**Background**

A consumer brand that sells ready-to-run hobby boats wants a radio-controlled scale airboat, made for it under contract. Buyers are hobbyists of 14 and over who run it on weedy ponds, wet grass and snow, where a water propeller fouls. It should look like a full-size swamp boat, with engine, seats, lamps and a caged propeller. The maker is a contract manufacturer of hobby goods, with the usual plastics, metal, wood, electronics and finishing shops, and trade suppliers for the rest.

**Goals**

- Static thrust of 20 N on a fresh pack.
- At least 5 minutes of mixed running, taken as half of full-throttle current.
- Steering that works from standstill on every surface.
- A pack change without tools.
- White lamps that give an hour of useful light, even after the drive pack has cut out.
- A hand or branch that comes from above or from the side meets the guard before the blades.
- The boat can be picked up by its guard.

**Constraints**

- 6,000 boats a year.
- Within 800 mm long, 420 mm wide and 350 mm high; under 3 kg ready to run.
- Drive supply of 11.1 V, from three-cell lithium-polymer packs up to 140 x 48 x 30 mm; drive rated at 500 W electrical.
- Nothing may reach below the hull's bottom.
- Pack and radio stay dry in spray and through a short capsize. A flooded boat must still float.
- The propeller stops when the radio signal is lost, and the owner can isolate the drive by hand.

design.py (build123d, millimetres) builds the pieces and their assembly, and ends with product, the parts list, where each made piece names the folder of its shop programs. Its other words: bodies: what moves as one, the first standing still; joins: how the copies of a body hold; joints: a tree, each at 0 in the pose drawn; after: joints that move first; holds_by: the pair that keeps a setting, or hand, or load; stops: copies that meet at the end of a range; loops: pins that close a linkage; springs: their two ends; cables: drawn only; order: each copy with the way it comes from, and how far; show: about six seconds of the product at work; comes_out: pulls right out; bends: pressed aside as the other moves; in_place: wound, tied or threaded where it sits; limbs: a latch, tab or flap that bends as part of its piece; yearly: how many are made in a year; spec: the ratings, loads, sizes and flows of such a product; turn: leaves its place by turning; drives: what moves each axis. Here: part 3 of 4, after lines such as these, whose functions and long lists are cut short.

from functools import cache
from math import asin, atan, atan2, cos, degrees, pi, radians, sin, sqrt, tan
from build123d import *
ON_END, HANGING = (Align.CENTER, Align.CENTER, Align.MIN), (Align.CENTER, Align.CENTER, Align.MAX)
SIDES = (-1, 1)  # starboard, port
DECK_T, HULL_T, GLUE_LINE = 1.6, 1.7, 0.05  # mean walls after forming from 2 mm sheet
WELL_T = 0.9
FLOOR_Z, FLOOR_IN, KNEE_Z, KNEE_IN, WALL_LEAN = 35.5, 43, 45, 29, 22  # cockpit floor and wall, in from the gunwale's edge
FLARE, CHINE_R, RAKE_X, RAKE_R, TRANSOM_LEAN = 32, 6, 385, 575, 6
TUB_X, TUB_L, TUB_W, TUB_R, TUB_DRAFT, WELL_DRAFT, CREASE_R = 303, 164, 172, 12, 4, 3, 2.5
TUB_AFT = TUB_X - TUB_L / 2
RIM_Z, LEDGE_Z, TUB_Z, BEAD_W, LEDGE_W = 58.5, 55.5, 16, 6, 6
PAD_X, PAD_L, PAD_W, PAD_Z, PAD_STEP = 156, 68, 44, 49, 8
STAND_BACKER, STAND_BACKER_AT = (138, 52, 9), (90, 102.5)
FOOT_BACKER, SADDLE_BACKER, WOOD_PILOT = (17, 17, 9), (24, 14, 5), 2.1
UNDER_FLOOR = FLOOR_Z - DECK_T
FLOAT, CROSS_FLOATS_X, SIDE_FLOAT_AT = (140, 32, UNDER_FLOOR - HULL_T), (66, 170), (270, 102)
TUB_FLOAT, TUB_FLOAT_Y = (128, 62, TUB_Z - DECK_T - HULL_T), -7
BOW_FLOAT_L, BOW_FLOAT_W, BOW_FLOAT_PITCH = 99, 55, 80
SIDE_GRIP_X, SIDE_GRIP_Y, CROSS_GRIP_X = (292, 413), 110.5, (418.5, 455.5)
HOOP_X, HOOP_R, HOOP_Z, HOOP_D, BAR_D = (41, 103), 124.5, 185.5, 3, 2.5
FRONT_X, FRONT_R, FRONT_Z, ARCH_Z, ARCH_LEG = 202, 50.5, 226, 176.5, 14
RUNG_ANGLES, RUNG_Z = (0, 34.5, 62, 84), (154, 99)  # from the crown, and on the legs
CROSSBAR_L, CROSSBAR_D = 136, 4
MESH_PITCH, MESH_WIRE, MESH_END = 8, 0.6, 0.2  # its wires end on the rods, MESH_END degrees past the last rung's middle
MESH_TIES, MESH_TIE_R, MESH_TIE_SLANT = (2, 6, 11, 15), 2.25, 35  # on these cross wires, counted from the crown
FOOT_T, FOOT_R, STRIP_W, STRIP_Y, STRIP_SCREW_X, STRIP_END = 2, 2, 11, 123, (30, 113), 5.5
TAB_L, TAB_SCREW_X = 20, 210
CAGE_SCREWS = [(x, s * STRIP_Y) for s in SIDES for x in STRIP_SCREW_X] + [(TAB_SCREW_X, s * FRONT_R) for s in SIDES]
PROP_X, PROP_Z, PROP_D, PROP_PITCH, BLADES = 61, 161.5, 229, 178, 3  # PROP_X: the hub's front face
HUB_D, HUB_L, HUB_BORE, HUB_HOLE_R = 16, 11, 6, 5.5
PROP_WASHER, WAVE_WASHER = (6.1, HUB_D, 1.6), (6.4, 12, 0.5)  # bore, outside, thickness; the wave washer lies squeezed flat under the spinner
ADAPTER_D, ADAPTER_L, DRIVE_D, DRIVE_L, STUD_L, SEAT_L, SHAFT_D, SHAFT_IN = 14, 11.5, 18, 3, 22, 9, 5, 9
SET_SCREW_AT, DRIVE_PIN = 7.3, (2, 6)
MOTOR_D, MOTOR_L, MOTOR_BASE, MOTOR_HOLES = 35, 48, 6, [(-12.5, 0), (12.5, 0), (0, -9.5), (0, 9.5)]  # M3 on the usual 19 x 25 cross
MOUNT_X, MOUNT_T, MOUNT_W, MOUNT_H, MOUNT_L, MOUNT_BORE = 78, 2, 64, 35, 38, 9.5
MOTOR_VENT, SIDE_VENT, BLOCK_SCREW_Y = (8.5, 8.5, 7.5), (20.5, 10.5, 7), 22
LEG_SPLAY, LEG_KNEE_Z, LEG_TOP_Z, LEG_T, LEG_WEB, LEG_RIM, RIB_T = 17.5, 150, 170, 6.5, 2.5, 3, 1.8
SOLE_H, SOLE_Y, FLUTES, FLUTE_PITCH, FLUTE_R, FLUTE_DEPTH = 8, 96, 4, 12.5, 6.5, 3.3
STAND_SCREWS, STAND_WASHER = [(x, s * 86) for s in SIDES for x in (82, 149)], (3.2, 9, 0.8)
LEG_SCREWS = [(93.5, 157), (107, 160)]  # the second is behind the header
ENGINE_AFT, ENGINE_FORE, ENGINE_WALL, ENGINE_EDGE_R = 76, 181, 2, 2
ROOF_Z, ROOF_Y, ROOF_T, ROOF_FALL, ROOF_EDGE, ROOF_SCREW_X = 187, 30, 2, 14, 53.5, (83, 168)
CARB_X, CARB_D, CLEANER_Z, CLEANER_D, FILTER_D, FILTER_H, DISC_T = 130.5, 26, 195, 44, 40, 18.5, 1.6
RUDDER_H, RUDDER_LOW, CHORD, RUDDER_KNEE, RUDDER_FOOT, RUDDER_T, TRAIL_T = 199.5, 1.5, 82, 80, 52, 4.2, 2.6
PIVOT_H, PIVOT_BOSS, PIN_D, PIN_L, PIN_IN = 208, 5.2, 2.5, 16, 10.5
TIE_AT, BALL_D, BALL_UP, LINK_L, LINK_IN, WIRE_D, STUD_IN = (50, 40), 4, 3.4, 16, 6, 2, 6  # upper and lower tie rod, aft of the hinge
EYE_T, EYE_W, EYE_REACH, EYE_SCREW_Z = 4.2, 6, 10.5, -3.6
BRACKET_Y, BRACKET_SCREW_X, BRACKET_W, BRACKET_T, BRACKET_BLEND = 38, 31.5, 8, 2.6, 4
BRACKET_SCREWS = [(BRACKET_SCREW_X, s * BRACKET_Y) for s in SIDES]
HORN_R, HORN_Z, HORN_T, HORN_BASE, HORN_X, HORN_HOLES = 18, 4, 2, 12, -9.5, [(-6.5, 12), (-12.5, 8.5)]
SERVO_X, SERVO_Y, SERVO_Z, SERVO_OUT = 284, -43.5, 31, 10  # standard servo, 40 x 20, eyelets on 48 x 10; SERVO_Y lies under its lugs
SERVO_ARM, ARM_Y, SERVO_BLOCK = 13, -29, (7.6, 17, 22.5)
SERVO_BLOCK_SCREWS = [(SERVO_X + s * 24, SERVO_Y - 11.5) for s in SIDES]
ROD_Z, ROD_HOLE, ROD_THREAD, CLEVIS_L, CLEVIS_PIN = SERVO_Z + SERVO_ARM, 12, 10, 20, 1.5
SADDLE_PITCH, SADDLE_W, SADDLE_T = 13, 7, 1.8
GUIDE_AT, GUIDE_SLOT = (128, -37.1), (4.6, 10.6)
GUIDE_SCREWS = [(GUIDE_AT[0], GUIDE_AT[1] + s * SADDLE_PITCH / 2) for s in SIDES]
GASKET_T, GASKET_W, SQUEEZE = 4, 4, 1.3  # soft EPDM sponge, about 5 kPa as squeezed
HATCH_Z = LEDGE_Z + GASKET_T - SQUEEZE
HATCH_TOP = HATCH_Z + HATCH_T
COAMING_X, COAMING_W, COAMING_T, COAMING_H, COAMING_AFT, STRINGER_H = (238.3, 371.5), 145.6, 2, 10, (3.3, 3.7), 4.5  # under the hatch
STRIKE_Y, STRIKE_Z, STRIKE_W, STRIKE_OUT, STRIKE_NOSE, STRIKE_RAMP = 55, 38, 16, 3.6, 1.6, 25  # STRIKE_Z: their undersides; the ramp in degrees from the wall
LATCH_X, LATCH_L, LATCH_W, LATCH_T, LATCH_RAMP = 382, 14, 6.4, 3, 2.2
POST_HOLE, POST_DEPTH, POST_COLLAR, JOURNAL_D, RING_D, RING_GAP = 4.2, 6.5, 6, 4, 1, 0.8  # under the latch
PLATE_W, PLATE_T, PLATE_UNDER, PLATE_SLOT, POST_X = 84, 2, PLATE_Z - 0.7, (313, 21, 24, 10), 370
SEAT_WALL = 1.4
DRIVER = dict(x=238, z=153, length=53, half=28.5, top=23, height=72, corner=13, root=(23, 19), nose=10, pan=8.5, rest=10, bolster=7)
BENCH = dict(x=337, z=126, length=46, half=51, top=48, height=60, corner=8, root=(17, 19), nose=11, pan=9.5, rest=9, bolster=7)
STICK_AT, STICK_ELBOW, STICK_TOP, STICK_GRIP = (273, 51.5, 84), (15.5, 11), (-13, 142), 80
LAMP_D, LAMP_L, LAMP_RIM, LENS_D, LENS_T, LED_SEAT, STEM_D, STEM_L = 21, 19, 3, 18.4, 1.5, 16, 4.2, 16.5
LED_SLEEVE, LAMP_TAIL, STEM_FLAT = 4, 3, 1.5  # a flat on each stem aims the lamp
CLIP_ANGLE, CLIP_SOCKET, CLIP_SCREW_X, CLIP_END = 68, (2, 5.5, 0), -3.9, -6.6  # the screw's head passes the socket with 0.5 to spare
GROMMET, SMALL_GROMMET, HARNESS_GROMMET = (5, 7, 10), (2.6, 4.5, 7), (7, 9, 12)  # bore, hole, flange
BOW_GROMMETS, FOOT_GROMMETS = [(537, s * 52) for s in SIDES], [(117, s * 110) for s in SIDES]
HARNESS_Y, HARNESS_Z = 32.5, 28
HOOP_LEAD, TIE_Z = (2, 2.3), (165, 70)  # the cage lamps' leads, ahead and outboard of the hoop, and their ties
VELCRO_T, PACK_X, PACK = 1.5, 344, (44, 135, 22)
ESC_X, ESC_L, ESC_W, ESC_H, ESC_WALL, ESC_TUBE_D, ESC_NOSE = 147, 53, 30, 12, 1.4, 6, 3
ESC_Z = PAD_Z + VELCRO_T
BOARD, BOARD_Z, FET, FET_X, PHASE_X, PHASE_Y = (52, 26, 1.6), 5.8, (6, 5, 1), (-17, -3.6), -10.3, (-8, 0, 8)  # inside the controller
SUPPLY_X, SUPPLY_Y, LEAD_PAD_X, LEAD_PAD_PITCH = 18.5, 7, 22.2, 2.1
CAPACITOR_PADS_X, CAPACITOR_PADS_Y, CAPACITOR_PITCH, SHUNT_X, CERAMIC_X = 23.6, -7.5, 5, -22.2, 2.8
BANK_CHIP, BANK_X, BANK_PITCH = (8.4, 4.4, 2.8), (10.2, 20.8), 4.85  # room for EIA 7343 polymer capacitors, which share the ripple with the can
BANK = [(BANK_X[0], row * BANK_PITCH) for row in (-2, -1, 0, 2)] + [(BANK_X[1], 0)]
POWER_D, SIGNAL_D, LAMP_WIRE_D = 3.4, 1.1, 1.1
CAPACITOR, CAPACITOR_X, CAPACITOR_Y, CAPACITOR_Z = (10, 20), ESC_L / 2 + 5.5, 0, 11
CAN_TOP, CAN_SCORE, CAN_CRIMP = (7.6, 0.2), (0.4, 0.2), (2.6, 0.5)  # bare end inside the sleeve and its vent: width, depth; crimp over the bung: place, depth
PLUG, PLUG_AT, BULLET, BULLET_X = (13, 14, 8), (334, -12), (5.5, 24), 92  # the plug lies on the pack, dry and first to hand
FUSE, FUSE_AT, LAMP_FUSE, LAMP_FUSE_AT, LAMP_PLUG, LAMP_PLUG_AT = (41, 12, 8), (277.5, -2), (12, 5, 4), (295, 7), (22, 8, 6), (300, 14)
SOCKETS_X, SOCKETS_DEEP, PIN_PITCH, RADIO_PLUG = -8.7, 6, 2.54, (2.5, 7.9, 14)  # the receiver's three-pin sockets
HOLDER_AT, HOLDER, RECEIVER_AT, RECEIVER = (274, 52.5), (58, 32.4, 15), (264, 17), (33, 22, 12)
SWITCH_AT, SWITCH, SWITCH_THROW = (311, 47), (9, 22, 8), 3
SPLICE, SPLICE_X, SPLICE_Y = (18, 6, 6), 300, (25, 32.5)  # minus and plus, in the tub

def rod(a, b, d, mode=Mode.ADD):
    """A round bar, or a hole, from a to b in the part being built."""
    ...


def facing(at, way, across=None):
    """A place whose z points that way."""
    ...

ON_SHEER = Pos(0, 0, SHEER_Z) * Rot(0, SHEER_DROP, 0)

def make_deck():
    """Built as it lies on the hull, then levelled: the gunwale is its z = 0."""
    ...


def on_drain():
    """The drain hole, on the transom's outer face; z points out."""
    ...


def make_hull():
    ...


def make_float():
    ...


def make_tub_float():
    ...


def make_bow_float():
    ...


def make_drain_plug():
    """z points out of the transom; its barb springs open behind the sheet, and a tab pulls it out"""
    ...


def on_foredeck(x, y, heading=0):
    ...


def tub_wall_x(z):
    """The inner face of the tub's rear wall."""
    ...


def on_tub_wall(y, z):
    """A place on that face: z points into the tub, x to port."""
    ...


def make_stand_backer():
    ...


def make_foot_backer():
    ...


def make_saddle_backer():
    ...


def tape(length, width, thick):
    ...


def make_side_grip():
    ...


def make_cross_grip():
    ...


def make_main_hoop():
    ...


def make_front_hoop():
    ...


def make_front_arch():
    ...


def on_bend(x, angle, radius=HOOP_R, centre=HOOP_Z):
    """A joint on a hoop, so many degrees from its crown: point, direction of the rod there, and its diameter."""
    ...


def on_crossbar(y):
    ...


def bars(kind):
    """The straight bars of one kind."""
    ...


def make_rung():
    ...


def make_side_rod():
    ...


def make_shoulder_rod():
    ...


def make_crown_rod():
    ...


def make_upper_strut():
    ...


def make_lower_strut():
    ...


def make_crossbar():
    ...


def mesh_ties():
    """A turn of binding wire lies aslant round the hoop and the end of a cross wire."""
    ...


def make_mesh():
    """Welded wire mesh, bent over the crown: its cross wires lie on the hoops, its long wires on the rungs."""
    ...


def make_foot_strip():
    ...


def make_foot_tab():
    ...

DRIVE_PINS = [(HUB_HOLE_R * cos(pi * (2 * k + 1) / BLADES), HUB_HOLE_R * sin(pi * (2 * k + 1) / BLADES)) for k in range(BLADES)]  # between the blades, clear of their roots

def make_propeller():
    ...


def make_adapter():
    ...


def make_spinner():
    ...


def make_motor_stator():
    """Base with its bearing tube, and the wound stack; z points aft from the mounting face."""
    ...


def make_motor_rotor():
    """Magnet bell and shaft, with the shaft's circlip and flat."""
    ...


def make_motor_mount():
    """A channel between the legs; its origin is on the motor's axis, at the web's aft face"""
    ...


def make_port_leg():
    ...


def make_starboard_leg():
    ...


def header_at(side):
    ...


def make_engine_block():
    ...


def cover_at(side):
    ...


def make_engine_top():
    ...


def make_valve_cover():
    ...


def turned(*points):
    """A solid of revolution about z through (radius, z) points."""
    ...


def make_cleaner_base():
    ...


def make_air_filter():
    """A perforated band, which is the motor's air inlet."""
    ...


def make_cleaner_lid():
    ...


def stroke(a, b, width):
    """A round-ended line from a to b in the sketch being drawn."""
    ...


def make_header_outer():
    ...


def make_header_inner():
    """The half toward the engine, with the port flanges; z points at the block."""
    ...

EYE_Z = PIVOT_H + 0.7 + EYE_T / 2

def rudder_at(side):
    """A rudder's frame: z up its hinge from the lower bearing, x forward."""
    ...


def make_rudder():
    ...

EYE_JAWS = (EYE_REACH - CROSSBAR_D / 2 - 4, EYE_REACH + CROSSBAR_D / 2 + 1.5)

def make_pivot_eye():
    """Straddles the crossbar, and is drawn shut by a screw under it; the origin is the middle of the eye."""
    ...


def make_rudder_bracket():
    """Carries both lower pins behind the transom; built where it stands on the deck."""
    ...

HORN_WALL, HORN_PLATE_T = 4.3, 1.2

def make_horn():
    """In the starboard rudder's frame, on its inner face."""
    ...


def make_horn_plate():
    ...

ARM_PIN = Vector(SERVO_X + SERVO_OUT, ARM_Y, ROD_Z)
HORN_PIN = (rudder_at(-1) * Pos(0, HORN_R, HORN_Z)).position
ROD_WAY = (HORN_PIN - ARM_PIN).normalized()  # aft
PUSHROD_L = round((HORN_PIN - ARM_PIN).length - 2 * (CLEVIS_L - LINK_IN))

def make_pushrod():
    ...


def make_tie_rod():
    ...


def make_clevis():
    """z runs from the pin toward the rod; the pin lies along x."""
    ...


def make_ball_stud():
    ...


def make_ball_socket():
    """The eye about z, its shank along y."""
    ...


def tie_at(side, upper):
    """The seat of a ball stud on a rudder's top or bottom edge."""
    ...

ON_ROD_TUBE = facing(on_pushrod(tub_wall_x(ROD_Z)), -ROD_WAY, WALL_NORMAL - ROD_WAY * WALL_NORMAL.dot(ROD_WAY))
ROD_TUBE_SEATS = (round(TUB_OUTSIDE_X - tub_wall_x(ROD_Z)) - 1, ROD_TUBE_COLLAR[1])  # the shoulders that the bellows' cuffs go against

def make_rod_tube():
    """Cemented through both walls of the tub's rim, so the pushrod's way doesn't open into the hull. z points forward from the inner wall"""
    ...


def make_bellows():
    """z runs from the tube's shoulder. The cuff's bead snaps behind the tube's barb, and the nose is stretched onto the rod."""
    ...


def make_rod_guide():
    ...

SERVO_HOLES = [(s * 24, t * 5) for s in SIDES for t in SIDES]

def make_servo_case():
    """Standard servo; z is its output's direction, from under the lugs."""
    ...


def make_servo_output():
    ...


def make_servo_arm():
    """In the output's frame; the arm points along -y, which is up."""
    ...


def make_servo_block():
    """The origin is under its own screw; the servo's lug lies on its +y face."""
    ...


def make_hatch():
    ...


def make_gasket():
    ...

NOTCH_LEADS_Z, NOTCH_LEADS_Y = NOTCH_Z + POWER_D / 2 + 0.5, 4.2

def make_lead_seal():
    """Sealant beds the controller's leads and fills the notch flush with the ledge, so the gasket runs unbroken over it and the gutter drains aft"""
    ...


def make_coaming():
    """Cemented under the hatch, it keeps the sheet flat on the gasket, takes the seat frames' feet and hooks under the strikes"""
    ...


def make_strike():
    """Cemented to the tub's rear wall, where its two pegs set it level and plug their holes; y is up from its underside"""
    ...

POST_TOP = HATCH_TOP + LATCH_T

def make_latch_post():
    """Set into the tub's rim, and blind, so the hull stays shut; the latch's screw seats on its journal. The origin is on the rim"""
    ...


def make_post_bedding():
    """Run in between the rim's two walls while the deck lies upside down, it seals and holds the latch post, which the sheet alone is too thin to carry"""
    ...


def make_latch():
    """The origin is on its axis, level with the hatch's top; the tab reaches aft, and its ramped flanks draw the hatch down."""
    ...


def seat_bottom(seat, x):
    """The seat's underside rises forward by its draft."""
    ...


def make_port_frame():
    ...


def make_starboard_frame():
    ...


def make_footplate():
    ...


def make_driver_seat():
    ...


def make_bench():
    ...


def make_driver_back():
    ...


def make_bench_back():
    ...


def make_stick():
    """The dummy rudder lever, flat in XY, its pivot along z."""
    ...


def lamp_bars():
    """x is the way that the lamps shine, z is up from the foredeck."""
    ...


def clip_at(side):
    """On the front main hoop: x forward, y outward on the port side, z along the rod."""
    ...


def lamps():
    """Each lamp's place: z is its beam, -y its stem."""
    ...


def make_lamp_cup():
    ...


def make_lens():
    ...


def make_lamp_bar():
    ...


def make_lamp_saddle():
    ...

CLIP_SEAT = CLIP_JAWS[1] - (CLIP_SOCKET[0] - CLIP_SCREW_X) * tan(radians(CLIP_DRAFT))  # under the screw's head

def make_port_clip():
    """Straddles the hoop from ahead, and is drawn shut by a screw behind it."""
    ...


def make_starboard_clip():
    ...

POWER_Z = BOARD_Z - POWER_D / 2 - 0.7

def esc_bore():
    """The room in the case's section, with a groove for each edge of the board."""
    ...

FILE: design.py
def esc_section():
    """Across and up: a sleeve with a hollow rib along each top edge."""
    ribs = [(s * (ESC_W - ESC_TUBE_D) / 2, ESC_H + ESC_TUBE_D / 2 - ESC_WALL) for s in SIDES]
    with BuildSketch() as section:
        RectangleRounded(ESC_W, ESC_H, 1.5, align=(Align.CENTER, Align.MIN))
        with Locations(*ribs):
            Circle(ESC_TUBE_D / 2)
        fillet(section.vertices(Select.LAST).filter_by_position(Axis.Y, ESC_H - 1.4, ESC_H + 0.1), 0.6)
        with Locations(*ribs):
            Circle(ESC_TUBE_D / 2 - ESC_WALL, mode=Mode.SUBTRACT)
        add(esc_bore(), mode=Mode.SUBTRACT)
    return section.sketch


@cache
def make_esc_case():
    """An extruded sleeve, which is the controller's heat sink."""
    with BuildPart() as case:
        extrude(Plane.YZ * esc_section(), amount=ESC_L / 2, both=True)
    return case.part


def make_esc_board():
    with BuildPart() as board:
        with BuildSketch():
            RectangleRounded(*BOARD[:2], 1.5)
            with Locations(*[(PHASE_X, y) for y in PHASE_Y], *[(SUPPLY_X, s * SUPPLY_Y) for s in SIDES]):  # for the 14 AWG leads
                Circle(1.5, mode=Mode.SUBTRACT)
            with Locations((CAPACITOR_PADS_X, CAPACITOR_PADS_Y)), GridLocations(0, CAPACITOR_PITCH, 1, 2):
                Circle(0.5, mode=Mode.SUBTRACT)
        extrude(amount=BOARD[2])
    return board.part


def make_potting():
    """Heat-conducting resin, poured with the case on end so that it rises on both sides of the board; its nose beds the capacitor. It also runs between the board's parts"""
    top = BOARD_Z + BOARD[2]
    with BuildPart() as resin:
        extrude(Plane.YZ * esc_bore(), amount=ESC_L / 2, both=True)
        with BuildSketch(Plane.YZ.offset(ESC_L / 2)):
            with Locations((0, ESC_H / 2)):
                RectangleRounded(ESC_W - 1, ESC_H - 1, 1.5)
        extrude(amount=ESC_NOSE, taper=15)
        with Locations((CAPACITOR_X - 1, CAPACITOR_Y - CAPACITOR[1] / 2 - 1, CAPACITOR_Z - 1)):  # over the capacitor's legs
            add(Pos(0, 0, -4) * block(9, 4, 8, 1.8))
        rod((CAPACITOR_X, CAPACITOR_Y - CAPACITOR[1] / 2, CAPACITOR_Z), (CAPACITOR_X, ESC_W, CAPACITOR_Z), CAPACITOR[0], Mode.SUBTRACT)
        with BuildSketch(Plane.XY.offset(BOARD_Z)):
            RectangleRounded(*BOARD[:2], 1.5)
        extrude(amount=BOARD[2], mode=Mode.SUBTRACT)
        with Locations((0, 0, BOARD_Z)):
            Box(BOARD[0] - 3, BOARD[1] - 2, 2.6, align=HANGING, mode=Mode.SUBTRACT)
        with Locations(*[(x, y, top) for x in FET_X for y in PHASE_Y]):
            Box(*FET, align=ON_END, mode=Mode.SUBTRACT)
        with Locations(*[(x, y, top) for x, y in BANK]):
            Box(*BANK_CHIP, align=ON_END, mode=Mode.SUBTRACT)
        for x, length, height in ((SHUNT_X, 2.6, 1), (CERAMIC_X, 4.6, 1.8)):
            with Locations((x, 0, top)):
                Box(length, BOARD[1] - 3, height, align=ON_END, mode=Mode.SUBTRACT)
        for y in PHASE_Y:  # where the leads lie in it
            rod((PHASE_X, y, POWER_Z), (-ESC_L, y, POWER_Z), POWER_D, Mode.SUBTRACT)
        for s in SIDES:
            rod((SUPPLY_X, s * SUPPLY_Y, POWER_Z), (SUPPLY_X + 20, s * (SUPPLY_Y + 2), POWER_Z), POWER_D, Mode.SUBTRACT)
    return resin.part


# ---------------------------------------------------------------- bought parts
def block(length, width, height, radius=0):
    with BuildPart() as brick:
        Box(length, width, height, align=ON_END)
        if radius:
            fillet(brick.edges(), radius)
    return brick.part


@cache
def pan_screw(d, length, head, height, tip, point):
    """A pan head with a cross recess; point is the diameter at the end of its tip."""
    with BuildPart() as screw:
        add(turned((0, -length), (point / 2, -length), (d / 2, tip - length), (d / 2, 0), (head / 2, 0), (head / 2, 0.55 * height), (0.32 * head, height), (0, height)))
        with Locations(*[Pos(0, 0, height) * Rot(0, 0, a) for a in (0, 90)]):
            Box(0.5 * head, 0.12 * head, 0.5 * height, align=HANGING, mode=Mode.SUBTRACT)
    return screw.part


def deck_screw(length):
    return pan_screw(2.9, length, 5.5, 2.4, 2.3, 0.6)


def small_screw(length):
    return pan_screw(2.2, length, 4.2, 1.83, 1.76, 0.4)


def m3_screw(length):
    return pan_screw(3, length, 5.6, 2.4, 0.36, 2.3)


def washer(bore, outside, thick):
    return turned((bore / 2, 0), (outside / 2, 0), (outside / 2, thick), (bore / 2, thick))


def o_ring(bore, cord):
    with BuildPart() as ring:
        Torus((bore + cord) / 2, cord / 2)
    return ring.part


def dowel(d, length):
    return turned((0, 0), (0.4 * d, 0), (d / 2, d / 10), (d / 2, length - d / 10), (0.4 * d, length), (0, length))


def make_set_screw():
    with BuildPart() as screw:
        add(turned((0, -4), (1.15, -4), (1.5, -3.64), (1.5, 0), (0, 0)))
        with BuildSketch():
            RegularPolygon(0.75, 6, major_radius=False)
        extrude(amount=-1.5, mode=Mode.SUBTRACT)
    return screw.part


def make_clinch_nut():
    return turned((1.5, -0.9), (2.1, -0.9), (2.1, 0), (3.15, 0), (3.15, 1.5), (1.5, 1.5))


@cache
def make_led():
    """Comes with its resistor and leads soldered on, in a sleeve that passes the cup's tail."""
    with BuildPart() as led:
        Cylinder(2.9, 1, align=ON_END)
        Cylinder(2.5, 8.6, align=ON_END)
        fillet(led.edges().group_by(Axis.Z)[-1], 2.4)
        Cylinder(LED_SLEEVE / 2, LAMP_L + LAMP_TAIL - LED_SEAT, align=HANGING)
    return led.part


def make_cell():
    return turned((0, 0), (6.75, 0), (7.15, 0.5), (7.15, 48.6), (6.75, 49.1), (2.55, 49.1), (2.55, 50.3), (0, 50.3))


CELL_Y, CELL_Z, CELL_L = 7.7, 8.4, 50.3


def make_cell_holder():
    """Open holder for two cells, with a spring and a stud for each."""
    length, width, height = HOLDER
    with BuildPart() as holder:
        Box(length, width, height, align=ON_END)
        for s in SIDES:
            rod((1.5 - length / 2, s * CELL_Y, CELL_Z), (length / 2 - 1.5, s * CELL_Y, CELL_Z), 14.6, Mode.SUBTRACT)
        with Locations((0, 0, CELL_Z + 3)):
            Box(length - 3, 2 * CELL_Y + 13.3, height, align=ON_END, mode=Mode.SUBTRACT)
        for s in SIDES:
            for end in SIDES:
                rod((end * (length / 2 - 1), s * CELL_Y, CELL_Z), (end * CELL_L / 2, s * CELL_Y, CELL_Z), 4 if end == s else 8)
    return holder.part


def make_switch_case():
    with BuildPart() as case:
        add(block(*SWITCH, 1))
        with Locations((0, 0, 3)):
            Box(5.1, 9 + SWITCH_THROW, 3.1, align=ON_END, mode=Mode.SUBTRACT)
            Box(3.2, 4 + SWITCH_THROW, SWITCH[2], align=ON_END, mode=Mode.SUBTRACT)
    return case.part


def make_switch_slider():
    with BuildPart() as slider:
        Box(5, 9, 3, align=ON_END)
        Box(3, 3.8, 8, align=ON_END)
    return slider.part


def grommet(bore, hole, flange, grip=DECK_T):
    """z = 0 is the sheet's outer face; the lips' rims close to grip."""
    lip = (DECK_T - grip) / 2
    return turned((bore / 2, 1.2), (flange / 2 - 0.6, 1.2), (flange / 2, -lip), (hole / 2, 0), (hole / 2, -DECK_T), (flange / 2, lip - DECK_T), (flange / 2 - 0.6, -DECK_T - 1.2), (bore / 2, -DECK_T - 1.2))


def sealant(bore):
    """Fills a grommet round its leads."""
    return turned((0, 1.2), (bore / 2, 1.2), (bore / 2, -DECK_T - 1.2), (0, -DECK_T - 1.2))


def make_capacitor():
    """Its legs leave at +z; the other end is scored to vent."""
    d, length = CAPACITOR
    with BuildPart() as can:
        Cylinder(d / 2, length)
        fillet(can.edges().filter_by(GeomType.CIRCLE), 0.8)
        with Locations((0, 0, length / 2 - CAN_CRIMP[0])):
            Torus(d / 2 + CAN_CRIMP[1], 2 * CAN_CRIMP[1], mode=Mode.SUBTRACT)
        with Locations((0, 0, -length / 2)):
            Cylinder(CAN_TOP[0] / 2, CAN_TOP[1], align=ON_END, mode=Mode.SUBTRACT)
            with PolarLocations(0, 3):
                Box(CAN_TOP[0] / 2 - CAN_SCORE[0], CAN_SCORE[0], CAN_TOP[1] + CAN_SCORE[1], align=(Align.MIN, Align.CENTER, Align.MIN), mode=Mode.SUBTRACT)
    return can.part


def make_receiver():
    """Three sockets stand in a well at its aft end."""
    length, width, height = RECEIVER
    with BuildPart() as receiver:
        add(block(length, width, height, 1.5))
        with Locations((SOCKETS_X, 0, height - SOCKETS_DEEP)):
            Box(8.4, 8.4, SOCKETS_DEEP, align=ON_END, mode=Mode.SUBTRACT)
            with GridLocations(PIN_PITCH, PIN_PITCH, 3, 3):
                Box(0.64, 0.64, SOCKETS_DEEP - 0.5, align=ON_END)
    return receiver.part


def make_radio_plug():
    with BuildPart() as plug:
        Box(*RADIO_PLUG, align=ON_END)
        with GridLocations(0, PIN_PITCH, 1, 3):
            Box(0.6, 0.6, SOCKETS_DEEP, align=ON_END, mode=Mode.SUBTRACT)  # sprung contacts, which the 0.64 pins spread
    return plug.part


def make_cable_tie():
    """Round the hoop, whose axis is z, and the two leads beside it."""
    with BuildPart() as tie:
        with BuildSketch():
            stroke((0, 0), (sqrt(HOOP_LEAD[0] ** 2 + HOOP_LEAD[1] ** 2) - 0.5, 0), HOOP_D + 1.8)
            with Locations((-HOOP_D / 2, 0)):
                Rectangle(3, 3.5, align=(Align.MAX, Align.CENTER))
            with BuildSketch(mode=Mode.SUBTRACT):
                stroke((0, 0), (sqrt(HOOP_LEAD[0] ** 2 + HOOP_LEAD[1] ** 2) - 0.5, 0), HOOP_D + 0.04)
        extrude(amount=1.25, both=True)
    return tie.part


BALLOON_T, NECK_D, NECK_H = 0.4, 7, 20


def make_balloon():
    """Drawn over the receiver, its neck tied round the leads."""
    length, width, height = RECEIVER
    with BuildPart() as balloon:
        for wall, mode in ((BALLOON_T, Mode.ADD), (0, Mode.SUBTRACT)):
            add(Pos(0, 0, -wall) * block(length + 2 * wall, width + 2 * wall, height + 2 * wall, 1.5 + wall), mode=mode)
            neck = [(6.2, height - 1), (6.2, height + 9), (NECK_D / 2 - 1, height + NECK_H - 6), (NECK_D / 2 - 1, height + NECK_H - 3), (NECK_D / 2 + 1, height + NECK_H)]
            add(Pos(SOCKETS_X, 0, 0) * turned((0, height - 1), *[(r + wall, z) for r, z in neck], (0, height + NECK_H)), mode=mode)
    return balloon.part


def make_power_plug(pins):
    """Half of a polarised two-pole plug: its two blades stand in a T, toward +y from the mating face."""
    width, length, height = PLUG
    with BuildPart() as plug:
        add(Pos(0, -length / 2 if pins else length / 2, 0) * block(width, length, height, 0.8))
        for x, size in ((-3, (4, 1)), (3, (1, 4))):
            with Locations((x, 3.5, height / 2)):
                Box(size[0], 7, size[1], mode=Mode.ADD if pins else Mode.SUBTRACT)
    return plug.part


# ---------------------------------------------------------------- places
UP, DOWN, AFT, FORWARD = Vector(0, 0, 1), Vector(0, 0, -1), Vector(-1, 0, 0), Vector(1, 0, 0)
ON_SHAFT = Pos(PROP_X, 0, PROP_Z) * Rot(0, -90, 0)
ON_MOUNT = Pos(MOUNT_X + MOUNT_T, 0, PROP_Z) * Rot(0, -90, 0)
ON_SERVO = facing((SERVO_X, SERVO_Y, SERVO_Z), (0, 1, 0), FORWARD)
ON_OUTPUT = ON_SERVO * Pos(SERVO_OUT, 0, 0)
ON_ESC = Pos(ESC_X, 0, ESC_Z)
CLEVISES = [facing(ARM_PIN, ROD_WAY, ROD_WAY.cross(UP)), facing(HORN_PIN, -ROD_WAY, ROD_WAY.cross(UP).cross(ROD_WAY))]
BALLS = [(s, tie_at(s, upper)) for upper in (True, False) for s in SIDES]
EYES = [rudder_at(s) * Pos(0, 0, EYE_Z) for s in SIDES]
BOOTS = [facing((ON_ROD_TUBE * Pos(0, 0, seat)).position, ROD_WAY * way) for seat, way in zip(ROD_TUBE_SEATS, (1, -1))]
WASHER_T = 0.5
SPLICES = [Pos(SPLICE_X, y, TUB_Z) for y in SPLICE_Y]
FLOATS = [Pos(x, 0, HULL_T) * Rot(0, 0, 90) for x in CROSS_FLOATS_X] + [Pos(SIDE_FLOAT_AT[0], s * SIDE_FLOAT_AT[1], HULL_T) for s in SIDES]
GROMMETS = [on_foredeck(x, y) for x, y in BOW_GROMMETS]
SMALL_GROMMETS, ON_HARNESS = [Pos(x, y, FLOOR_Z) for x, y in FOOT_GROMMETS], on_tub_wall(HARNESS_Y, HARNESS_Z)
ON_PLUG = Pos(*PLUG_AT, TUB_Z + VELCRO_T + PACK[2])
ON_HOLDER, ON_SWITCH = Pos(*HOLDER_AT, TUB_Z + VELCRO_T), Pos(*SWITCH_AT, TUB_Z)
ON_RECEIVER = Pos(*RECEIVER_AT, TUB_Z + VELCRO_T + BALLOON_T)
RADIO_PLUGS = [ON_RECEIVER * Pos(SOCKETS_X + k * PIN_PITCH, 0, RECEIVER[2] - SOCKETS_DEEP) for k in (-1, 0)]  # throttle, steering

ON_FUSE, ON_LAMP_FUSE, ON_LAMP_PLUG = [Pos(x, y, TUB_Z) for x, y in (FUSE_AT, LAMP_FUSE_AT, LAMP_PLUG_AT)]


def sideways(s):
    return Vector(0, s, 0)


if __name__ == "__main__":
    assembly = Compound(children=[
        Pos() * make_hull(),  # Hull-1
        ON_SHEER * make_deck(),  # Deck-1
        *[Pos(STAND_BACKER_AT[0], s * STAND_BACKER_AT[1], UNDER_FLOOR - STAND_BACKER[2] * (s > 0)) * Rot(90 - 90 * s, 0, 0) * make_stand_backer() for s in SIDES],  # Stand backer
        *[Pos(x, y, z - DECK_T - FOOT_BACKER[2]) * make_foot_backer() for spots, z in ((CAGE_SCREWS[4:] + BRACKET_SCREWS, FLOOR_Z), (SERVO_BLOCK_SCREWS, TUB_Z)) for x, y in spots],  # Foot backer
        *[at * Pos(0, 0, -DECK_T - SADDLE_BACKER[2]) * make_saddle_backer() for at in lamp_bars() + [Pos(*GUIDE_AT, FLOOR_Z) * Rot(0, 0, 90)]],  # Saddle backer
        *[at * make_float() for at in FLOATS],  # Float
        Pos(TUB_X, TUB_FLOAT_Y, HULL_T) * make_tub_float(),  # Tub float-1
        *[Pos(RAKE_X, k * BOW_FLOAT_PITCH, HULL_T) * make_bow_float() for k in (-1, 0, 1)],  # Bow float
        on_drain() * make_drain_plug(),  # Drain plug-1
        *[Pos(x, s * SIDE_GRIP_Y, FLOOR_Z) * make_side_grip() for x in SIDE_GRIP_X for s in SIDES],  # Side grip
        *[Pos(x, 0, FLOOR_Z) * Rot(0, 0, 90) * make_cross_grip() for x in CROSS_GRIP_X],  # Cross grip

        *[Pos(x, 0, HOOP_Z) * make_main_hoop() for x in HOOP_X],  # Main hoop
        Pos(FRONT_X, 0, FRONT_Z) * make_front_hoop(),  # Front hoop-1
        Pos(FRONT_X, 0, ARCH_Z) * make_front_arch(),  # Front arch-1
        *[at * make_rung() for at, *_ in bars("rung")],  # Rung
        *[at * make_side_rod() for at, *_ in bars("side")],  # Side rod
        *[at * make_shoulder_rod() for at, *_ in bars("shoulder")],  # Shoulder rod
        *[at * make_crown_rod() for at, *_ in bars("crown")],  # Crown rod
        *[at * make_upper_strut() for at, *_ in bars("upper strut")],  # Upper strut
        *[at * make_lower_strut() for at, *_ in bars("lower strut")],  # Lower strut
        facing(on_crossbar(-CROSSBAR_L / 2)[0], (0, 1, 0)) * make_crossbar(),  # Crossbar-1
        Pos(sum(HOOP_X) / 2, 0, HOOP_Z) * Rot(0, 0, 90) * Rot(0, -90 - MESH_END - RUNG_ANGLES[2], 0) * make_mesh(),  # Mesh-1
        *[at * o_ring(2 * MESH_TIE_R - MESH_WIRE, MESH_WIRE) for at in mesh_ties()],  # Mesh tie
        *[Pos(sum(STRIP_SCREW_X) / 2, s * STRIP_Y, FLOOR_Z) * make_foot_strip() for s in SIDES],  # Foot strip
        *[Pos((FRONT_X + TAB_SCREW_X) / 2, s * FRONT_R, FLOOR_Z) * make_foot_tab() for s in SIDES],  # Foot tab
        *[Pos(x, y, FLOOR_Z + FOOT_T) * washer(3.2, 7, WASHER_T) for x, y in CAGE_SCREWS],  # Cage washer
        *[Pos(x, y, FLOOR_Z + FOOT_T + WASHER_T) * deck_screw(13) for x, y in CAGE_SCREWS],  # Cage screw

        Pos() * make_starboard_leg(),  # Starboard leg-1
        Pos() * make_port_leg(),  # Port leg-1
        *[Pos(x, y, FLOOR_Z + SOLE_H) * washer(*STAND_WASHER) for x, y in STAND_SCREWS],  # Stand washer
        *[Pos(x, y, FLOOR_Z + SOLE_H + STAND_WASHER[2]) * deck_screw(19) for x, y in STAND_SCREWS],  # Stand screw
        Pos(MOUNT_X, 0, PROP_Z) * make_motor_mount(),  # Motor mount-1
        *[facing((x, s * (MOUNT_W / 2 - MOUNT_T), z), sideways(-s)) * make_clinch_nut() for s in SIDES for x, z in LEG_SCREWS],  # Clinch nut
        *[facing((MOUNT_X + MOUNT_T, s * BLOCK_SCREW_Y, PROP_Z), FORWARD) * make_clinch_nut() for s in SIDES],  # Block nut
        *[facing((x, s * (MOUNT_W / 2 + LEG_T), z), sideways(s)) * m3_screw(10) for s in SIDES for x, z in LEG_SCREWS],  # Leg screw
        ON_MOUNT * make_motor_stator(),  # Motor stator-1
        ON_MOUNT * make_motor_rotor(),  # Motor rotor-1
        *[ON_MOUNT * Pos(x, y, MOUNT_T) * m3_screw(6) for x, y in MOTOR_HOLES],  # Motor screw
        ON_SHAFT * make_adapter(),  # Adapter-1
        ON_SHAFT * facing((0, SHAFT_D / 2 + 3.5, -SET_SCREW_AT), (0, 1, 0)) * make_set_screw(),  # Set screw-1
        *[ON_SHAFT * Pos(x, y, -DRIVE_PIN[1] / 2) * dowel(*DRIVE_PIN) for x, y in DRIVE_PINS],  # Drive pin
        ON_SHAFT * make_propeller(),  # Propeller-1
        ON_SHAFT * Pos(0, 0, HUB_L) * washer(*PROP_WASHER),  # Propeller washer-1
        ON_SHAFT * Pos(0, 0, HUB_L + PROP_WASHER[2]) * washer(*WAVE_WASHER),  # Wave washer-1
        ON_SHAFT * Pos(0, 0, HUB_L + PROP_WASHER[2] + WAVE_WASHER[2]) * make_spinner(),  # Spinner-1

        Pos() * make_engine_block(),  # Engine block-1
        *[facing((ENGINE_AFT, s * BLOCK_SCREW_Y, PROP_Z), AFT) * m3_screw(6) for s in SIDES],  # Block screw
        Pos() * make_engine_top(),  # Engine top-1
        *[Pos(x, 0, ROOF_Z) * small_screw(6.5) for x in ROOF_SCREW_X],  # Top screw
        *[cover_at(s) * make_valve_cover() for s in SIDES],  # Valve cover
        Pos(CARB_X, 0, CLEANER_Z) * make_cleaner_base(),  # Cleaner base-1
        Pos(CARB_X, 0, CLEANER_Z + DISC_T) * Rot(0, 0, 180) * make_air_filter(),  # Air filter-1
        Pos(CARB_X, 0, CLEANER_Z + DISC_T + FILTER_H) * make_cleaner_lid(),  # Cleaner lid-1
        *[header_at(s) * Rot(0, 180, 0) * make_header_inner() for s in SIDES],  # Inner header
        *[header_at(s) * make_header_outer() for s in SIDES],  # Outer header

        Pos() * make_rudder_bracket(),  # Rudder bracket-1
        *[Pos(x, y, FLOOR_Z + BRACKET_T) * deck_screw(13) for x, y in BRACKET_SCREWS],  # Bracket screw
        *[rudder_at(s) * make_rudder() for s in SIDES],  # Rudder
        *[rudder_at(s) * Pos(0, 0, z) * dowel(PIN_D, PIN_L) for s in SIDES for z in (PIVOT_H - PIN_IN, PIN_IN - PIN_L)],  # Rudder pin
        *[at * make_pivot_eye() for at in EYES],  # Pivot eye
        *[at * facing((EYE_JAWS[1], 0, EYE_SCREW_Z), FORWARD) * small_screw(9.5) for at in EYES],  # Eye screw
        rudder_at(-1) * make_horn(),  # Horn-1
        rudder_at(-1) * facing((HORN_X, -RUDDER_T / 2, HORN_Z + (HORN_BASE - HORN_T) / 2), sideways(-1), FORWARD) * make_horn_plate(),  # Horn plate-1
        *[rudder_at(-1) * facing((x, -RUDDER_T / 2 - HORN_PLATE_T, z), sideways(-1)) * small_screw(9.5) for x, z in HORN_HOLES],  # Horn screw
        *[at * make_ball_stud() for _, at in BALLS],  # Ball stud
        *[at * Pos(0, 0, BALL_UP) * Rot(0, 0, 90 + 90 * s) * make_ball_socket() for s, at in BALLS],  # Ball socket
        *[at * facing((0, LINK_L - LINK_IN, BALL_UP), sideways(1)) * make_tie_rod() for s, at in BALLS if s < 0],  # Tie rod
        facing((ARM_PIN + HORN_PIN) / 2 - ROD_WAY * PUSHROD_L / 2, ROD_WAY) * make_pushrod(),  # Pushrod-1
        *[at * make_clevis() for at in CLEVISES],  # Clevis
        *[at * facing((-3, 0, 0), FORWARD) * dowel(CLEVIS_PIN, 6) for at in CLEVISES],  # Clevis pin
        ON_ROD_TUBE * make_rod_tube(),  # Rod tube-1
        *[at * make_bellows() for at in BOOTS],  # Bellows
        Pos(*GUIDE_AT, FLOOR_Z) * Rot(0, 0, 90) * make_rod_guide(),  # Rod guide-1
        *[Pos(x, y, FLOOR_Z + SADDLE_T) * small_screw(9.5) for x, y in GUIDE_SCREWS],  # Guide screw
        ON_SERVO * make_servo_case(),  # Servo case-1
        ON_OUTPUT * make_servo_output(),  # Servo output-1
        ON_OUTPUT * make_servo_arm(),  # Servo arm-1
        ON_OUTPUT * Pos(0, 0, ARM_Y - SERVO_Y + 1) * m3_screw(6),  # Arm screw-1
        *[Pos(x, y, TUB_Z) * make_servo_block() for x, y in SERVO_BLOCK_SCREWS],  # Servo block
        *[ON_SERVO * Pos(x, y, 2.5) * small_screw(9.5) for x, y in SERVO_HOLES],  # Lug screw
        *[Pos(x, y, TUB_Z + SERVO_BLOCK[2]) * deck_screw(32) for x, y in SERVO_BLOCK_SCREWS],  # Servo block screw

        Pos(TUB_X, 0, HATCH_Z) * make_hatch(),  # Hatch-1
        Pos(TUB_X, 0, HATCH_Z - GASKET_T) * make_gasket(),  # Hatch gasket-1
        Pos() * make_lead_seal(),  # Lead seal-1
        Pos() * make_coaming(),  # Coaming-1
        *[on_tub_wall(s * STRIKE_Y, STRIKE_Z) * make_strike() for s in SIDES],  # Strike
        Pos(LATCH_X, 0, RIM_Z) * make_latch_post(),  # Latch post-1
        Pos() * make_post_bedding(),  # Post bedding-1
        Pos(LATCH_X, 0, HATCH_TOP - RING_GAP / 2) * o_ring(JOURNAL_D, RING_D),  # Latch ring-1
        Pos(LATCH_X, 0, HATCH_TOP) * make_latch(),  # Latch-1
        Pos(LATCH_X, 0, POST_TOP) * washer(2.7, 6, WASHER_T),  # Latch washer-1
        Pos(LATCH_X, 0, POST_TOP + WASHER_T) * small_screw(9.5),  # Latch screw-1
        Pos() * make_starboard_frame(),  # Starboard seat frame-1
        Pos() * make_port_frame(),  # Port seat frame-1
        Pos() * make_footplate(),  # Footplate-1
        Pos(DRIVER["x"], 0, DRIVER["z"]) * make_driver_seat(),  # Driver seat-1
        facing((DRIVER["x"], 0, DRIVER["z"]), FORWARD, (0, 1, 0)) * make_driver_back(),  # Driver seat back-1
        Pos(BENCH["x"], 0, BENCH["z"]) * make_bench(),  # Bench-1
        facing((BENCH["x"], 0, BENCH["z"]), FORWARD, (0, 1, 0)) * make_bench_back(),  # Bench back-1
        Pos(POST_X, 0, seat_bottom(BENCH, POST_X) + SEAT_WALL + 0.02) * deck_screw(9.5),  # Bench screw-1
        facing(STICK_AT, sideways(-1), FORWARD) * make_stick(),  # Stick-1
        facing(Vector(STICK_AT) + sideways(1.8), sideways(1)) * small_screw(9.5),  # Stick screw-1

        *[at * make_lamp_bar() for at in lamp_bars()],  # Lamp bar
        *[at * make_lamp_saddle() for at in lamp_bars()],  # Lamp saddle
        *[at * Pos(s * SADDLE_PITCH / 2, 0, SADDLE_T) * small_screw(9.5) for at in lamp_bars() for s in SIDES],  # Saddle screw
        clip_at(-1) * make_starboard_clip(),  # Starboard lamp clip-1
        clip_at(1) * make_port_clip(),  # Port lamp clip-1
        *[clip_at(s) * facing((CLIP_SCREW_X, s * CLIP_SEAT, 0), sideways(s)) * small_screw(9.5) for s in SIDES],  # Clip screw
        *[at * make_lamp_cup() for at in lamps()],  # Lamp cup
        *[at * Pos(0, 0, -LED_SEAT) * make_led() for at in lamps()],  # LED
        *[at * make_lens() for at in lamps()],  # Lens
        *[at * grommet(*GROMMET) for at in GROMMETS],  # Grommet
        *[at * grommet(*SMALL_GROMMET) for at in SMALL_GROMMETS],  # Small grommet
        *[at * sealant(GROMMET[0]) for at in GROMMETS],  # Sealant
        *[at * sealant(SMALL_GROMMET[0]) for at in SMALL_GROMMETS],  # Small sealant
        ON_HARNESS * grommet(*HARNESS_GROMMET, WELL_T - 0.1),  # Harness grommet-1
        ON_HARNESS * sealant(HARNESS_GROMMET[0]),  # Harness sealant-1
        *[facing((HOOP_X[1], s * HOOP_R, z), UP, (HOOP_LEAD[0], s * HOOP_LEAD[1], 0)) * make_cable_tie() for s in SIDES for z in TIE_Z],  # Cable tie
        *[at * block(*SPLICE, 2) for at in SPLICES],  # Splice

        Pos(ESC_X, 0, PAD_Z) * tape(ESC_L - 9, ESC_W - 6, VELCRO_T),  # Controller pad-1
        ON_ESC * make_esc_case(),  # Controller case-1
        ON_ESC * Pos(0, 0, BOARD_Z) * make_esc_board(),  # Controller board-1
        *[ON_ESC * Pos(x, y, BOARD_Z + BOARD[2]) * block(*FET) for x in FET_X for y in PHASE_Y],  # MOSFET
        ON_ESC * make_potting(),  # Potting-1
        ON_ESC * Pos(CAPACITOR_X, CAPACITOR_Y, CAPACITOR_Z) * Rot(90, 0, 0) * make_capacitor(),  # Capacitor-1
        *[facing((BULLET_X, y, ESC_Z + POWER_Z), FORWARD) * dowel(*BULLET) for y in PHASE_Y],  # Bullet connector
        ON_FUSE * block(*FUSE, 2),  # Main fuse-1
        Pos(PACK_X, 0, TUB_Z) * tape(25, 100, VELCRO_T),  # Pack pad-1
        Pos(PACK_X, 0, TUB_Z + VELCRO_T) * block(*PACK, 3),  # Battery pack-1
        ON_PLUG * Rot(0, 0, 180) * make_power_plug(False),  # Pack socket-1
        ON_PLUG * Rot(0, 0, 180) * make_power_plug(True),  # Controller plug-1
        *[Pos(x, y, TUB_Z) * tape(28, 18, VELCRO_T) for x, y in (RECEIVER_AT, HOLDER_AT)],  # Small pad
        ON_RECEIVER * make_receiver(),  # Receiver-1
        *[at * make_radio_plug() for at in RADIO_PLUGS],  # Radio plug
        ON_RECEIVER * make_balloon(),  # Balloon-1
        ON_HOLDER * make_cell_holder(),  # Cell holder-1
        *[ON_HOLDER * facing((-s * CELL_L / 2, s * CELL_Y, CELL_Z), FORWARD * s) * make_cell() for s in SIDES],  # AA cell
        ON_LAMP_FUSE * block(*LAMP_FUSE, 1),  # Lamp fuse-1
        ON_LAMP_PLUG * block(*LAMP_PLUG, 0.8),  # Lamp connector-1
        ON_SWITCH * make_switch_case(),  # Lamp switch-1
        ON_SWITCH * Pos(0, SWITCH_THROW / 2, 3.05) * make_switch_slider(),  # Switch slider-1
    ])


# ---------------------------------------------------------------- product
def xyz(v):
    return [round(c, 4) for c in Vector(v)]


def copies(name, last, first=1):
    return [f"{name}-{k}" for k in range(first, last + 1)]


def put(names, way=UP, travel=40, **more):
    return {"put": [names] if isinstance(names, str) else names, "from": xyz(way), "travel": travel, **more}


def first(name):
    return {"put": [name]}


def made(folder, material, finish, **more):
    return {"folder": folder, "material": material, "finish": finish, **more}


def bought(name, material, finish, grams, **more):
    return {"bought": name, "material": material, "finish": finish, "grams": grams, **more}


def stainless(size):
    return {"bought": size, "material": "stainless steel 304", "finish": "stainless steel"}


def thread(male, d, pitch, start, end):
    return {"male": male, "d": d, "pitch": pitch, "from": xyz(start), "to": xyz(end)}


def rod_threads(length):
    return [thread(True, WIRE_D, 0.4, (0, 0, 0), (0, 0, ROD_THREAD)), thread(True, WIRE_D, 0.4, (0, 0, length), (0, 0, length - ROD_THREAD))]


def lead(d, colour, *points):
    """A wire on the hull through these points."""
    points = [Vector(p) for p in points]
    steps = [(b - a).normalized() for a, b in zip(points, points[1:])]
    ways = [steps[0]] + [a + b for a, b in zip(steps, steps[1:])] + [steps[-1]]
    return {"d": d, "finish": colour, "through": [["hull", xyz(p), xyz(w.normalized())] for p, w in zip(points, ways)]}


def spot(at, x=0, y=0, z=0):
    return (at * Pos(x, y, z)).position


RED, BLACK, ORANGE = "red rubber", "black rubber", "orange rubber"
POLES = ((-1, BLACK), (1, RED))


def ends(at, size, side, y=0):
    """Where a lead meets the aft or forward end of a small block, and a point just outside."""
    return [spot(at, side * (size[0] / 2 + out), y, size[2] / 2) for out in (0, 1.5)]


def power_leads():
    x, y = PLUG_AT
    z, nose, level = spot(ON_PLUG).Z + PLUG[2] / 2, ESC_X + SUPPLY_X, ESC_Z + POWER_Z
    corner, leads = PACK_X - PACK[0] / 2, []
    for s, colour in POLES:
        leads.append(lead(POWER_D, colour, (corner, -62, 31 + 2 * s), (corner - 1, -61.6, 31 + 2 * s), (corner - 6.5, -54, 35 + 2 * s), (corner - 3, -45 - 2 * s, 42 + s), (x + 3 * s - 3, y - 25 - s, z + 1),
                          (x + 3 * s, y - PLUG[1] - 1, z), (x + 3 * s, y - PLUG[1], z)))
        plug = [(x + 3 * s, y + PLUG[1] + out, z) for out in (0, 1)]
        start = [*plug, (x - 13, y + 25, z + 1), (300, 4, 45), (272, -NOTCH_LEADS_Y, 46)]
        if s > 0:
            leads.append(lead(POWER_D, colour, *plug, (x - 6, y + 31, z + 1), (x - 19, y + 26, 35), (x - 25, FUSE_AT[1] + 3, 23), *reversed(ends(ON_FUSE, FUSE, 1))))
            start = [*ends(ON_FUSE, FUSE, -1), (247, 0, 30), (246, 2.5, 43)]
        notch = [(TUB_AFT + along, NOTCH_LEADS_Y * s, NOTCH_LEADS_Z) for along in (11, 5, -4)]
        leads.append(lead(POWER_D, colour, *start, (COAMING_X[0] + 1.5, NOTCH_LEADS_Y * s, NOTCH_LEADS_Z - 1.5), *notch,
                          (nose + 27, s * (SUPPLY_Y + 3), level), (nose + 10, s * (SUPPLY_Y + 1), level), (nose, s * SUPPLY_Y, level + 0.7)))
    for y, colour in zip(PHASE_Y, (BLACK, "yellow rubber", RED)):
        rise = MOUNT_X + MOUNT_T + 2.5
        leads.append(lead(POWER_D, colour, (ESC_X + PHASE_X, y, level + 0.7), (ESC_X + PHASE_X - 6, y, level), (BULLET_X + BULLET[1], y, level)))
        leads.append(lead(POWER_D, colour, (BULLET_X, y, level), (BULLET_X - 1, y, level), (rise, 0.8 * y, level + 14), (rise, y / 2, 110), (rise, y / 2, PROP_Z - 24), (rise, y / 2, PROP_Z - sqrt(MOTOR_D ** 2 - y ** 2) / 2)))
    for s, colour in POLES:  # the capacitor's legs
        foot = spot(ON_ESC, CAPACITOR_X, CAPACITOR_Y - CAPACITOR[1] / 2, CAPACITOR_Z) + Vector(1, 0, -0.75) * s * 2
        pad = spot(ON_ESC, CAPACITOR_PADS_X, CAPACITOR_PADS_Y + s * CAPACITOR_PITCH / 2, BOARD_Z + BOARD[2])
        leads.append(lead(0.7, colour, foot, foot + sideways(-0.5), spot(ON_ESC, ESC_L / 2 + 1, -11, 9.2 - 0.6 * s), pad + Vector(0.6, -0.3, 1.2), pad))
    return leads


def signal_leads():
    """Minus, plus and pulse: from the controller, and to the servo."""
    neck, z, over = spot(ON_RECEIVER, SOCKETS_X, 0, RECEIVER[2] + NECK_H), ESC_Z + BOARD_Z - SIGNAL_D, NOTCH_LEADS_Z
    case, leads = SERVO_X + 20, []
    for k, colour in zip((-1, 0, 1), ("brown rubber", RED, ORANGE)):
        pad, core = k * LEAD_PAD_PITCH, k * SIGNAL_D
        down = lambda dx, plug: [neck + Vector(dx, core, up) for up in (1, -6)] + [spot(plug, 0, k * PIN_PITCH, RADIO_PLUG[2] + up) for up in (1, 0)]
        leads.append(lead(SIGNAL_D, colour, (ESC_X + LEAD_PAD_X - 0.4, pad, z + 0.5), (ESC_X + ESC_L / 2 - 2, pad, z), (ESC_X + ESC_L / 2 + 10, pad, z), (TUB_AFT - 4, core, over), (COAMING_X[0] + 1, core, over),
                          (neck.X - 5, 9 + core, 55), *down(-0.7, RADIO_PLUGS[0])))
        leads.append(lead(SIGNAL_D, colour, (case, SERVO_Y - 23, SERVO_Z - core), (case + 2, SERVO_Y - 23, SERVO_Z - core), (case + 7 + core, SERVO_Y - 22, 41), (case + 1 + core, SERVO_Y - 6, 49), (case - 9 + core, -20, 53),
                          (neck.X + 9, neck.Y - 2 + core, 55), *down(0.7, RADIO_PLUGS[1])))
    return leads


def in_bundle(slot, *middle):
    """The way of one of 24 leads in a bundle that runs in upright planes: 15 lie round 9."""
    count, radius = (15, 2.85) if slot < 15 else (9, 1.7)
    across, over = radius * cos(2 * pi * slot / count), radius * sin(2 * pi * slot / count)
    middle = [Vector(p) for p in middle]
    ways = [middle[min(k + 1, len(middle) - 1)] - middle[max(k - 1, 0)] for k in range(len(middle))]
    return [p + sideways(across) + way.cross(sideways(1)).normalized() * over for p, way in zip(middle, ways)]

def lamp_leads():
    """Each lamp's own two leads run unbroken under the deck into the tub, where they are joined."""
    wall, lane, y, z = tub_wall_x(HARNESS_Z), BOW_FLOAT_PITCH / 2, HARNESS_Y, HARNESS_Z
    from_bow = [(RAKE_X + BOW_FLOAT_L + 6, lane, 23), (440, lane, 13), (RAKE_X, lane, 8), (260, lane - 2, 8), (wall - 4, y + 2, 8), (wall - 16, y, 18)]
    into_tub = [(wall - 8, y, z - 1), (wall - 3, y, z - 0.2), (wall + 4, y, z), (275, y, z - 2)]
    leads = []
    for k, (s, colour) in enumerate(POLES):
        for n, at in enumerate(lamps()):
            start = [spot(at, 0.9 * s, 0, -LAMP_L - LAMP_TAIL - out) for out in (0, 2)]
            side = 1 if start[0].Y > 0 else -1
            bundle = in_bundle(2 * n + k, *from_bow, *into_tub)
            splice = [spot(SPLICES[k] * Pos(-SPLICE[0] / 2 - out, 0, SPLICE[2] / 2) * Rot(30 * n, 0, 0), z=spread) for out, spread in ((4, 2.1), (0, 1))]
            if n < 10:  # bow lamps' leads pass two grommets and gather into one bundle
                hole = on_foredeck(*BOW_GROMMETS[side > 0]) * Rot(0, 0, 72 * n + 36 * k)
                high = (start[1] + spot(hole)) / 2 + UP * 11
                below = spot(hole, 1.8) + Vector(-16, 30 if side < 0 else -7, -24)
                leads.append(lead(LAMP_WIRE_D, colour, *start, high, spot(hole, 1.8, 0, 5), spot(hole, 1.8, 0, -5), below, *[bundle[0] + Vector(14, -12, 4)] * (side < 0), *bundle, *splice))
            else:  # cage lamps' leads run down the front main hoop
                x, out = HOOP_X[1] + HOOP_LEAD[0] + 0.45 * s, HOOP_R + HOOP_LEAD[1] - 0.4 * s
                hole = Pos(*FOOT_GROMMETS[side > 0], FLOOR_Z)
                hoop = [on_bend(x, side * a, out)[0] for a in (73, 82, 90)] + [Vector(x, side * out, height) for height in (*TIE_Z, TIE_Z[1] - 3)]
                under = [(135, side * 92, 14 + s), (155, side * 78, 12 + s), (190, side * 78, 12 + s), (203, side * 60, 13 + s), (207, y + side * 10, 20 + s)]
                leads.append(lead(LAMP_WIRE_D, colour, *start, start[1] + Vector(0, side * 3, -14), *hoop, (x + 7, side * (HOOP_R - 4), 52), spot(hole, 0.6 * s, 0, 4), spot(hole, 0.6 * s, 0, -13),
                                  *under, *bundle[len(from_bow):], *splice))
        leads.append(lead(LAMP_WIRE_D, colour, *ends(SPLICES[k], SPLICE, 1), (315.5 + s, 21 + 2 * s, 19), *reversed(ends(ON_LAMP_PLUG, LAMP_PLUG, 1, -1.25 * s))))
        plug, cell = ends(ON_LAMP_PLUG, LAMP_PLUG, -1, -1.25 * s), [spot(ON_HOLDER, HOLDER[0] / 2 + out, s * CELL_Y, CELL_Z) for out in (1, 0)]
        switch = lambda side: [spot(ON_SWITCH, 0, side * (SWITCH[1] / 2 + out), 4) for out in (1, 0)]
        if s < 0:
            leads.append(lead(LAMP_WIRE_D, colour, *plug, (284, 17, 25), (294, 26, 32), (307, 40, 30), *cell))
        else:
            leads.append(lead(LAMP_WIRE_D, colour, *plug, (285, 10, 18.5), *reversed(ends(ON_LAMP_FUSE, LAMP_FUSE, -1))))
            leads.append(lead(LAMP_WIRE_D, colour, *ends(ON_LAMP_FUSE, LAMP_FUSE, 1), (306, 8, 23.5), (307, 16, 27), (312, 30, 26), *switch(-1)))
            leads.append(lead(LAMP_WIRE_D, colour, *reversed(switch(1)), (310, 63, 23), *cell))
    return leads


def cage_welds():
    """Each bar, and the two rods that it butts against."""
    ends = {"Rung": (11, "Main hoop-1", "Main hoop-2"), "Side rod": (4, "Main hoop-2", "Front hoop-1"), "Shoulder rod": (2, "Main hoop-2", "Front hoop-1"),
            "Crown rod": (2, "Main hoop-2", "Front arch-1"), "Upper strut": (2, "Crossbar-1", "Main hoop-1"), "Lower strut": (2, "Crossbar-1", "Main hoop-1")}
    pairs = [(bar, to) for name, (count, *rods) in ends.items() for bar in copies(name, count) for to in rods]
    pairs += [(hoop, to) for hoop in copies("Main hoop", 2) for to in copies("Foot strip", 2) + ["Mesh-1"]]
    return pairs + [("Front hoop-1", to) for to in copies("Foot tab", 2) + ["Front arch-1"]]


def deck_screws():
    """Each screw that passes the deck, and the block that it bites in."""
    in_twos = lambda screws, backers: [(screw, backers[k // 2]) for k, screw in enumerate(screws)]
    singles = copies("Cage screw", 6, 5) + copies("Bracket screw", 2) + copies("Servo block screw", 2)
    return (in_twos(copies("Stand screw", 4), copies("Stand backer", 2)) + in_twos(copies("Cage screw", 4), copies("Stand backer", 2))
            + in_twos(copies("Saddle screw", 10) + copies("Guide screw", 2), copies("Saddle backer", 6)) + list(zip(singles, copies("Foot backer", 6))))


def lay_in(name, kind):
    """A bar is laid into the welding jig from outside, square to the rods at its ends."""
    out = lambda at: Vector(-200 * (at.position.X < HOOP_X[0]), at.position.Y, max(at.position.Z - HOOP_Z, 0))
    return [put(f"{name}-{k}", max((at.y_axis.direction, -at.y_axis.direction), key=out(at).dot), 80) for k, (at, *_) in enumerate(bars(kind), 1)]


def joined(how, pairs):
    return [[a, b, how] for a, b in pairs]


def onto(names, base):
    return [(name, base) for name in names]


def paired(a, b, count):
    return list(zip(copies(a, count), copies(b, count)))


ABS, NYLON, SHEET, ALLOY = "ABS", "PA6-GF30", "steel DC01", "aluminium 6061-T6"
STEEL = "structural steel S355"
CAMO, COAL, SATIN, SILVER = "#7d5236 plastic", "#1c1c1e plastic", "black paint", "#c4c7cb paint"
# The winding suits the propeller, so at full throttle the bridge doesn't chop: 10,200 rpm, 16 N and 36 A at 11.1 V; 11,400 rpm, 20 N and 45 A on a full pack.
MOTOR, SERVO, BALL_LINK = "brushless outrunner motor 3548 1100 rpm/V 11.1 V 23 milliohm 50 A, 65 A for 10 s", "standard servo 5 V 0.35 N m", "ball link M2 with 4 mm ball"
HINGE = rudder_at(0).z_axis.direction
DECK_UP = on_foredeck(0, 0).z_axis.direction
RUDDER_RANGE, SERVO_RANGE = [-32, 32], [-45, 45]
BEAMS = [at.z_axis.direction for at in lamps()]
CAGE_BARS = (("Rung", "rung"), ("Side rod", "side"), ("Shoulder rod", "shoulder"), ("Upper strut", "upper strut"), ("Lower strut", "lower strut"))
FOAM_BLOCKS = copies("Float", 4) + ["Tub float-1"] + copies("Bow float", 3)
HATCH_PIECES = ["Hatch-1", "Hatch gasket-1", "Coaming-1", "Starboard seat frame-1", "Port seat frame-1", "Footplate-1", "Driver seat-1", "Driver seat back-1",
                "Bench-1", "Bench back-1", "Bench screw-1", "Stick-1", "Stick screw-1"]

product = {
    "name": "Radio-controlled scale airboat",
    "yearly": 6000,
    "pieces": {
        "Hull": made("hull", ABS, CAMO), "Deck": made("deck", ABS, CAMO),
        "Stand backer": made("stand_backer", "plywood", "plywood"), "Foot backer": made("foot_backer", "plywood", "plywood"), "Saddle backer": made("saddle_backer", "plywood", "plywood"),
        "Float": made("float", "foam", "white foam"), "Tub float": made("tub_float", "foam", "white foam"), "Bow float": made("bow_float", "foam", "white foam"),  # expanded polystyrene
        "Drain plug": bought("drain plug for an 8 mm hole, with pull tab", "rubber EPDM", BLACK, 0.5),
        "Side grip": made("side_grip", "PVC", "#8b8f94 plastic"), "Cross grip": made("cross_grip", "PVC", "#8b8f94 plastic"),
        "Main hoop": made("main_hoop", STEEL, SATIN), "Front hoop": made("front_hoop", STEEL, SATIN), "Front arch": made("front_arch", STEEL, SATIN),
        "Rung": made("rung", STEEL, SATIN), "Side rod": made("side_rod", STEEL, SATIN), "Shoulder rod": made("shoulder_rod", STEEL, SATIN), "Crown rod": made("crown_rod", STEEL, SATIN),
        "Upper strut": made("upper_strut", STEEL, SATIN), "Lower strut": made("lower_strut", STEEL, SATIN), "Crossbar": made("crossbar", STEEL, SATIN),
        "Mesh": bought("welded steel wire mesh 8 x 8 x 0.6", STEEL, SATIN, 9),  # bought flat, then sheared and rolled over a hoop
        "Mesh tie": bought("binding wire 0.6", STEEL, SATIN, 0.03),
        "Foot strip": made("foot_strip", SHEET, SATIN), "Foot tab": made("foot_tab", SHEET, SATIN),
        "Cage washer": stainless("ISO7089 M3"), "Cage screw": stainless("TAPPING 2.9x13"),

        "Starboard leg": made("starboard_leg", NYLON, COAL), "Port leg": made("port_leg", NYLON, COAL),
        "Stand washer": bought("large washer ISO 7093 M3, 3.2 x 9 x 0.8", "stainless steel 304", "stainless steel", 0.35), "Stand screw": stainless("TAPPING 2.9x19"),
        "Motor mount": made("motor_mount", "aluminium 5052-H32", "black anodised"),
        "Clinch nut": stainless("CLINCH M3"), "Block nut": stainless("CLINCH M3"), "Leg screw": stainless("ISO7045 M3x10"), "Motor screw": stainless("ISO7045 M3x6"),
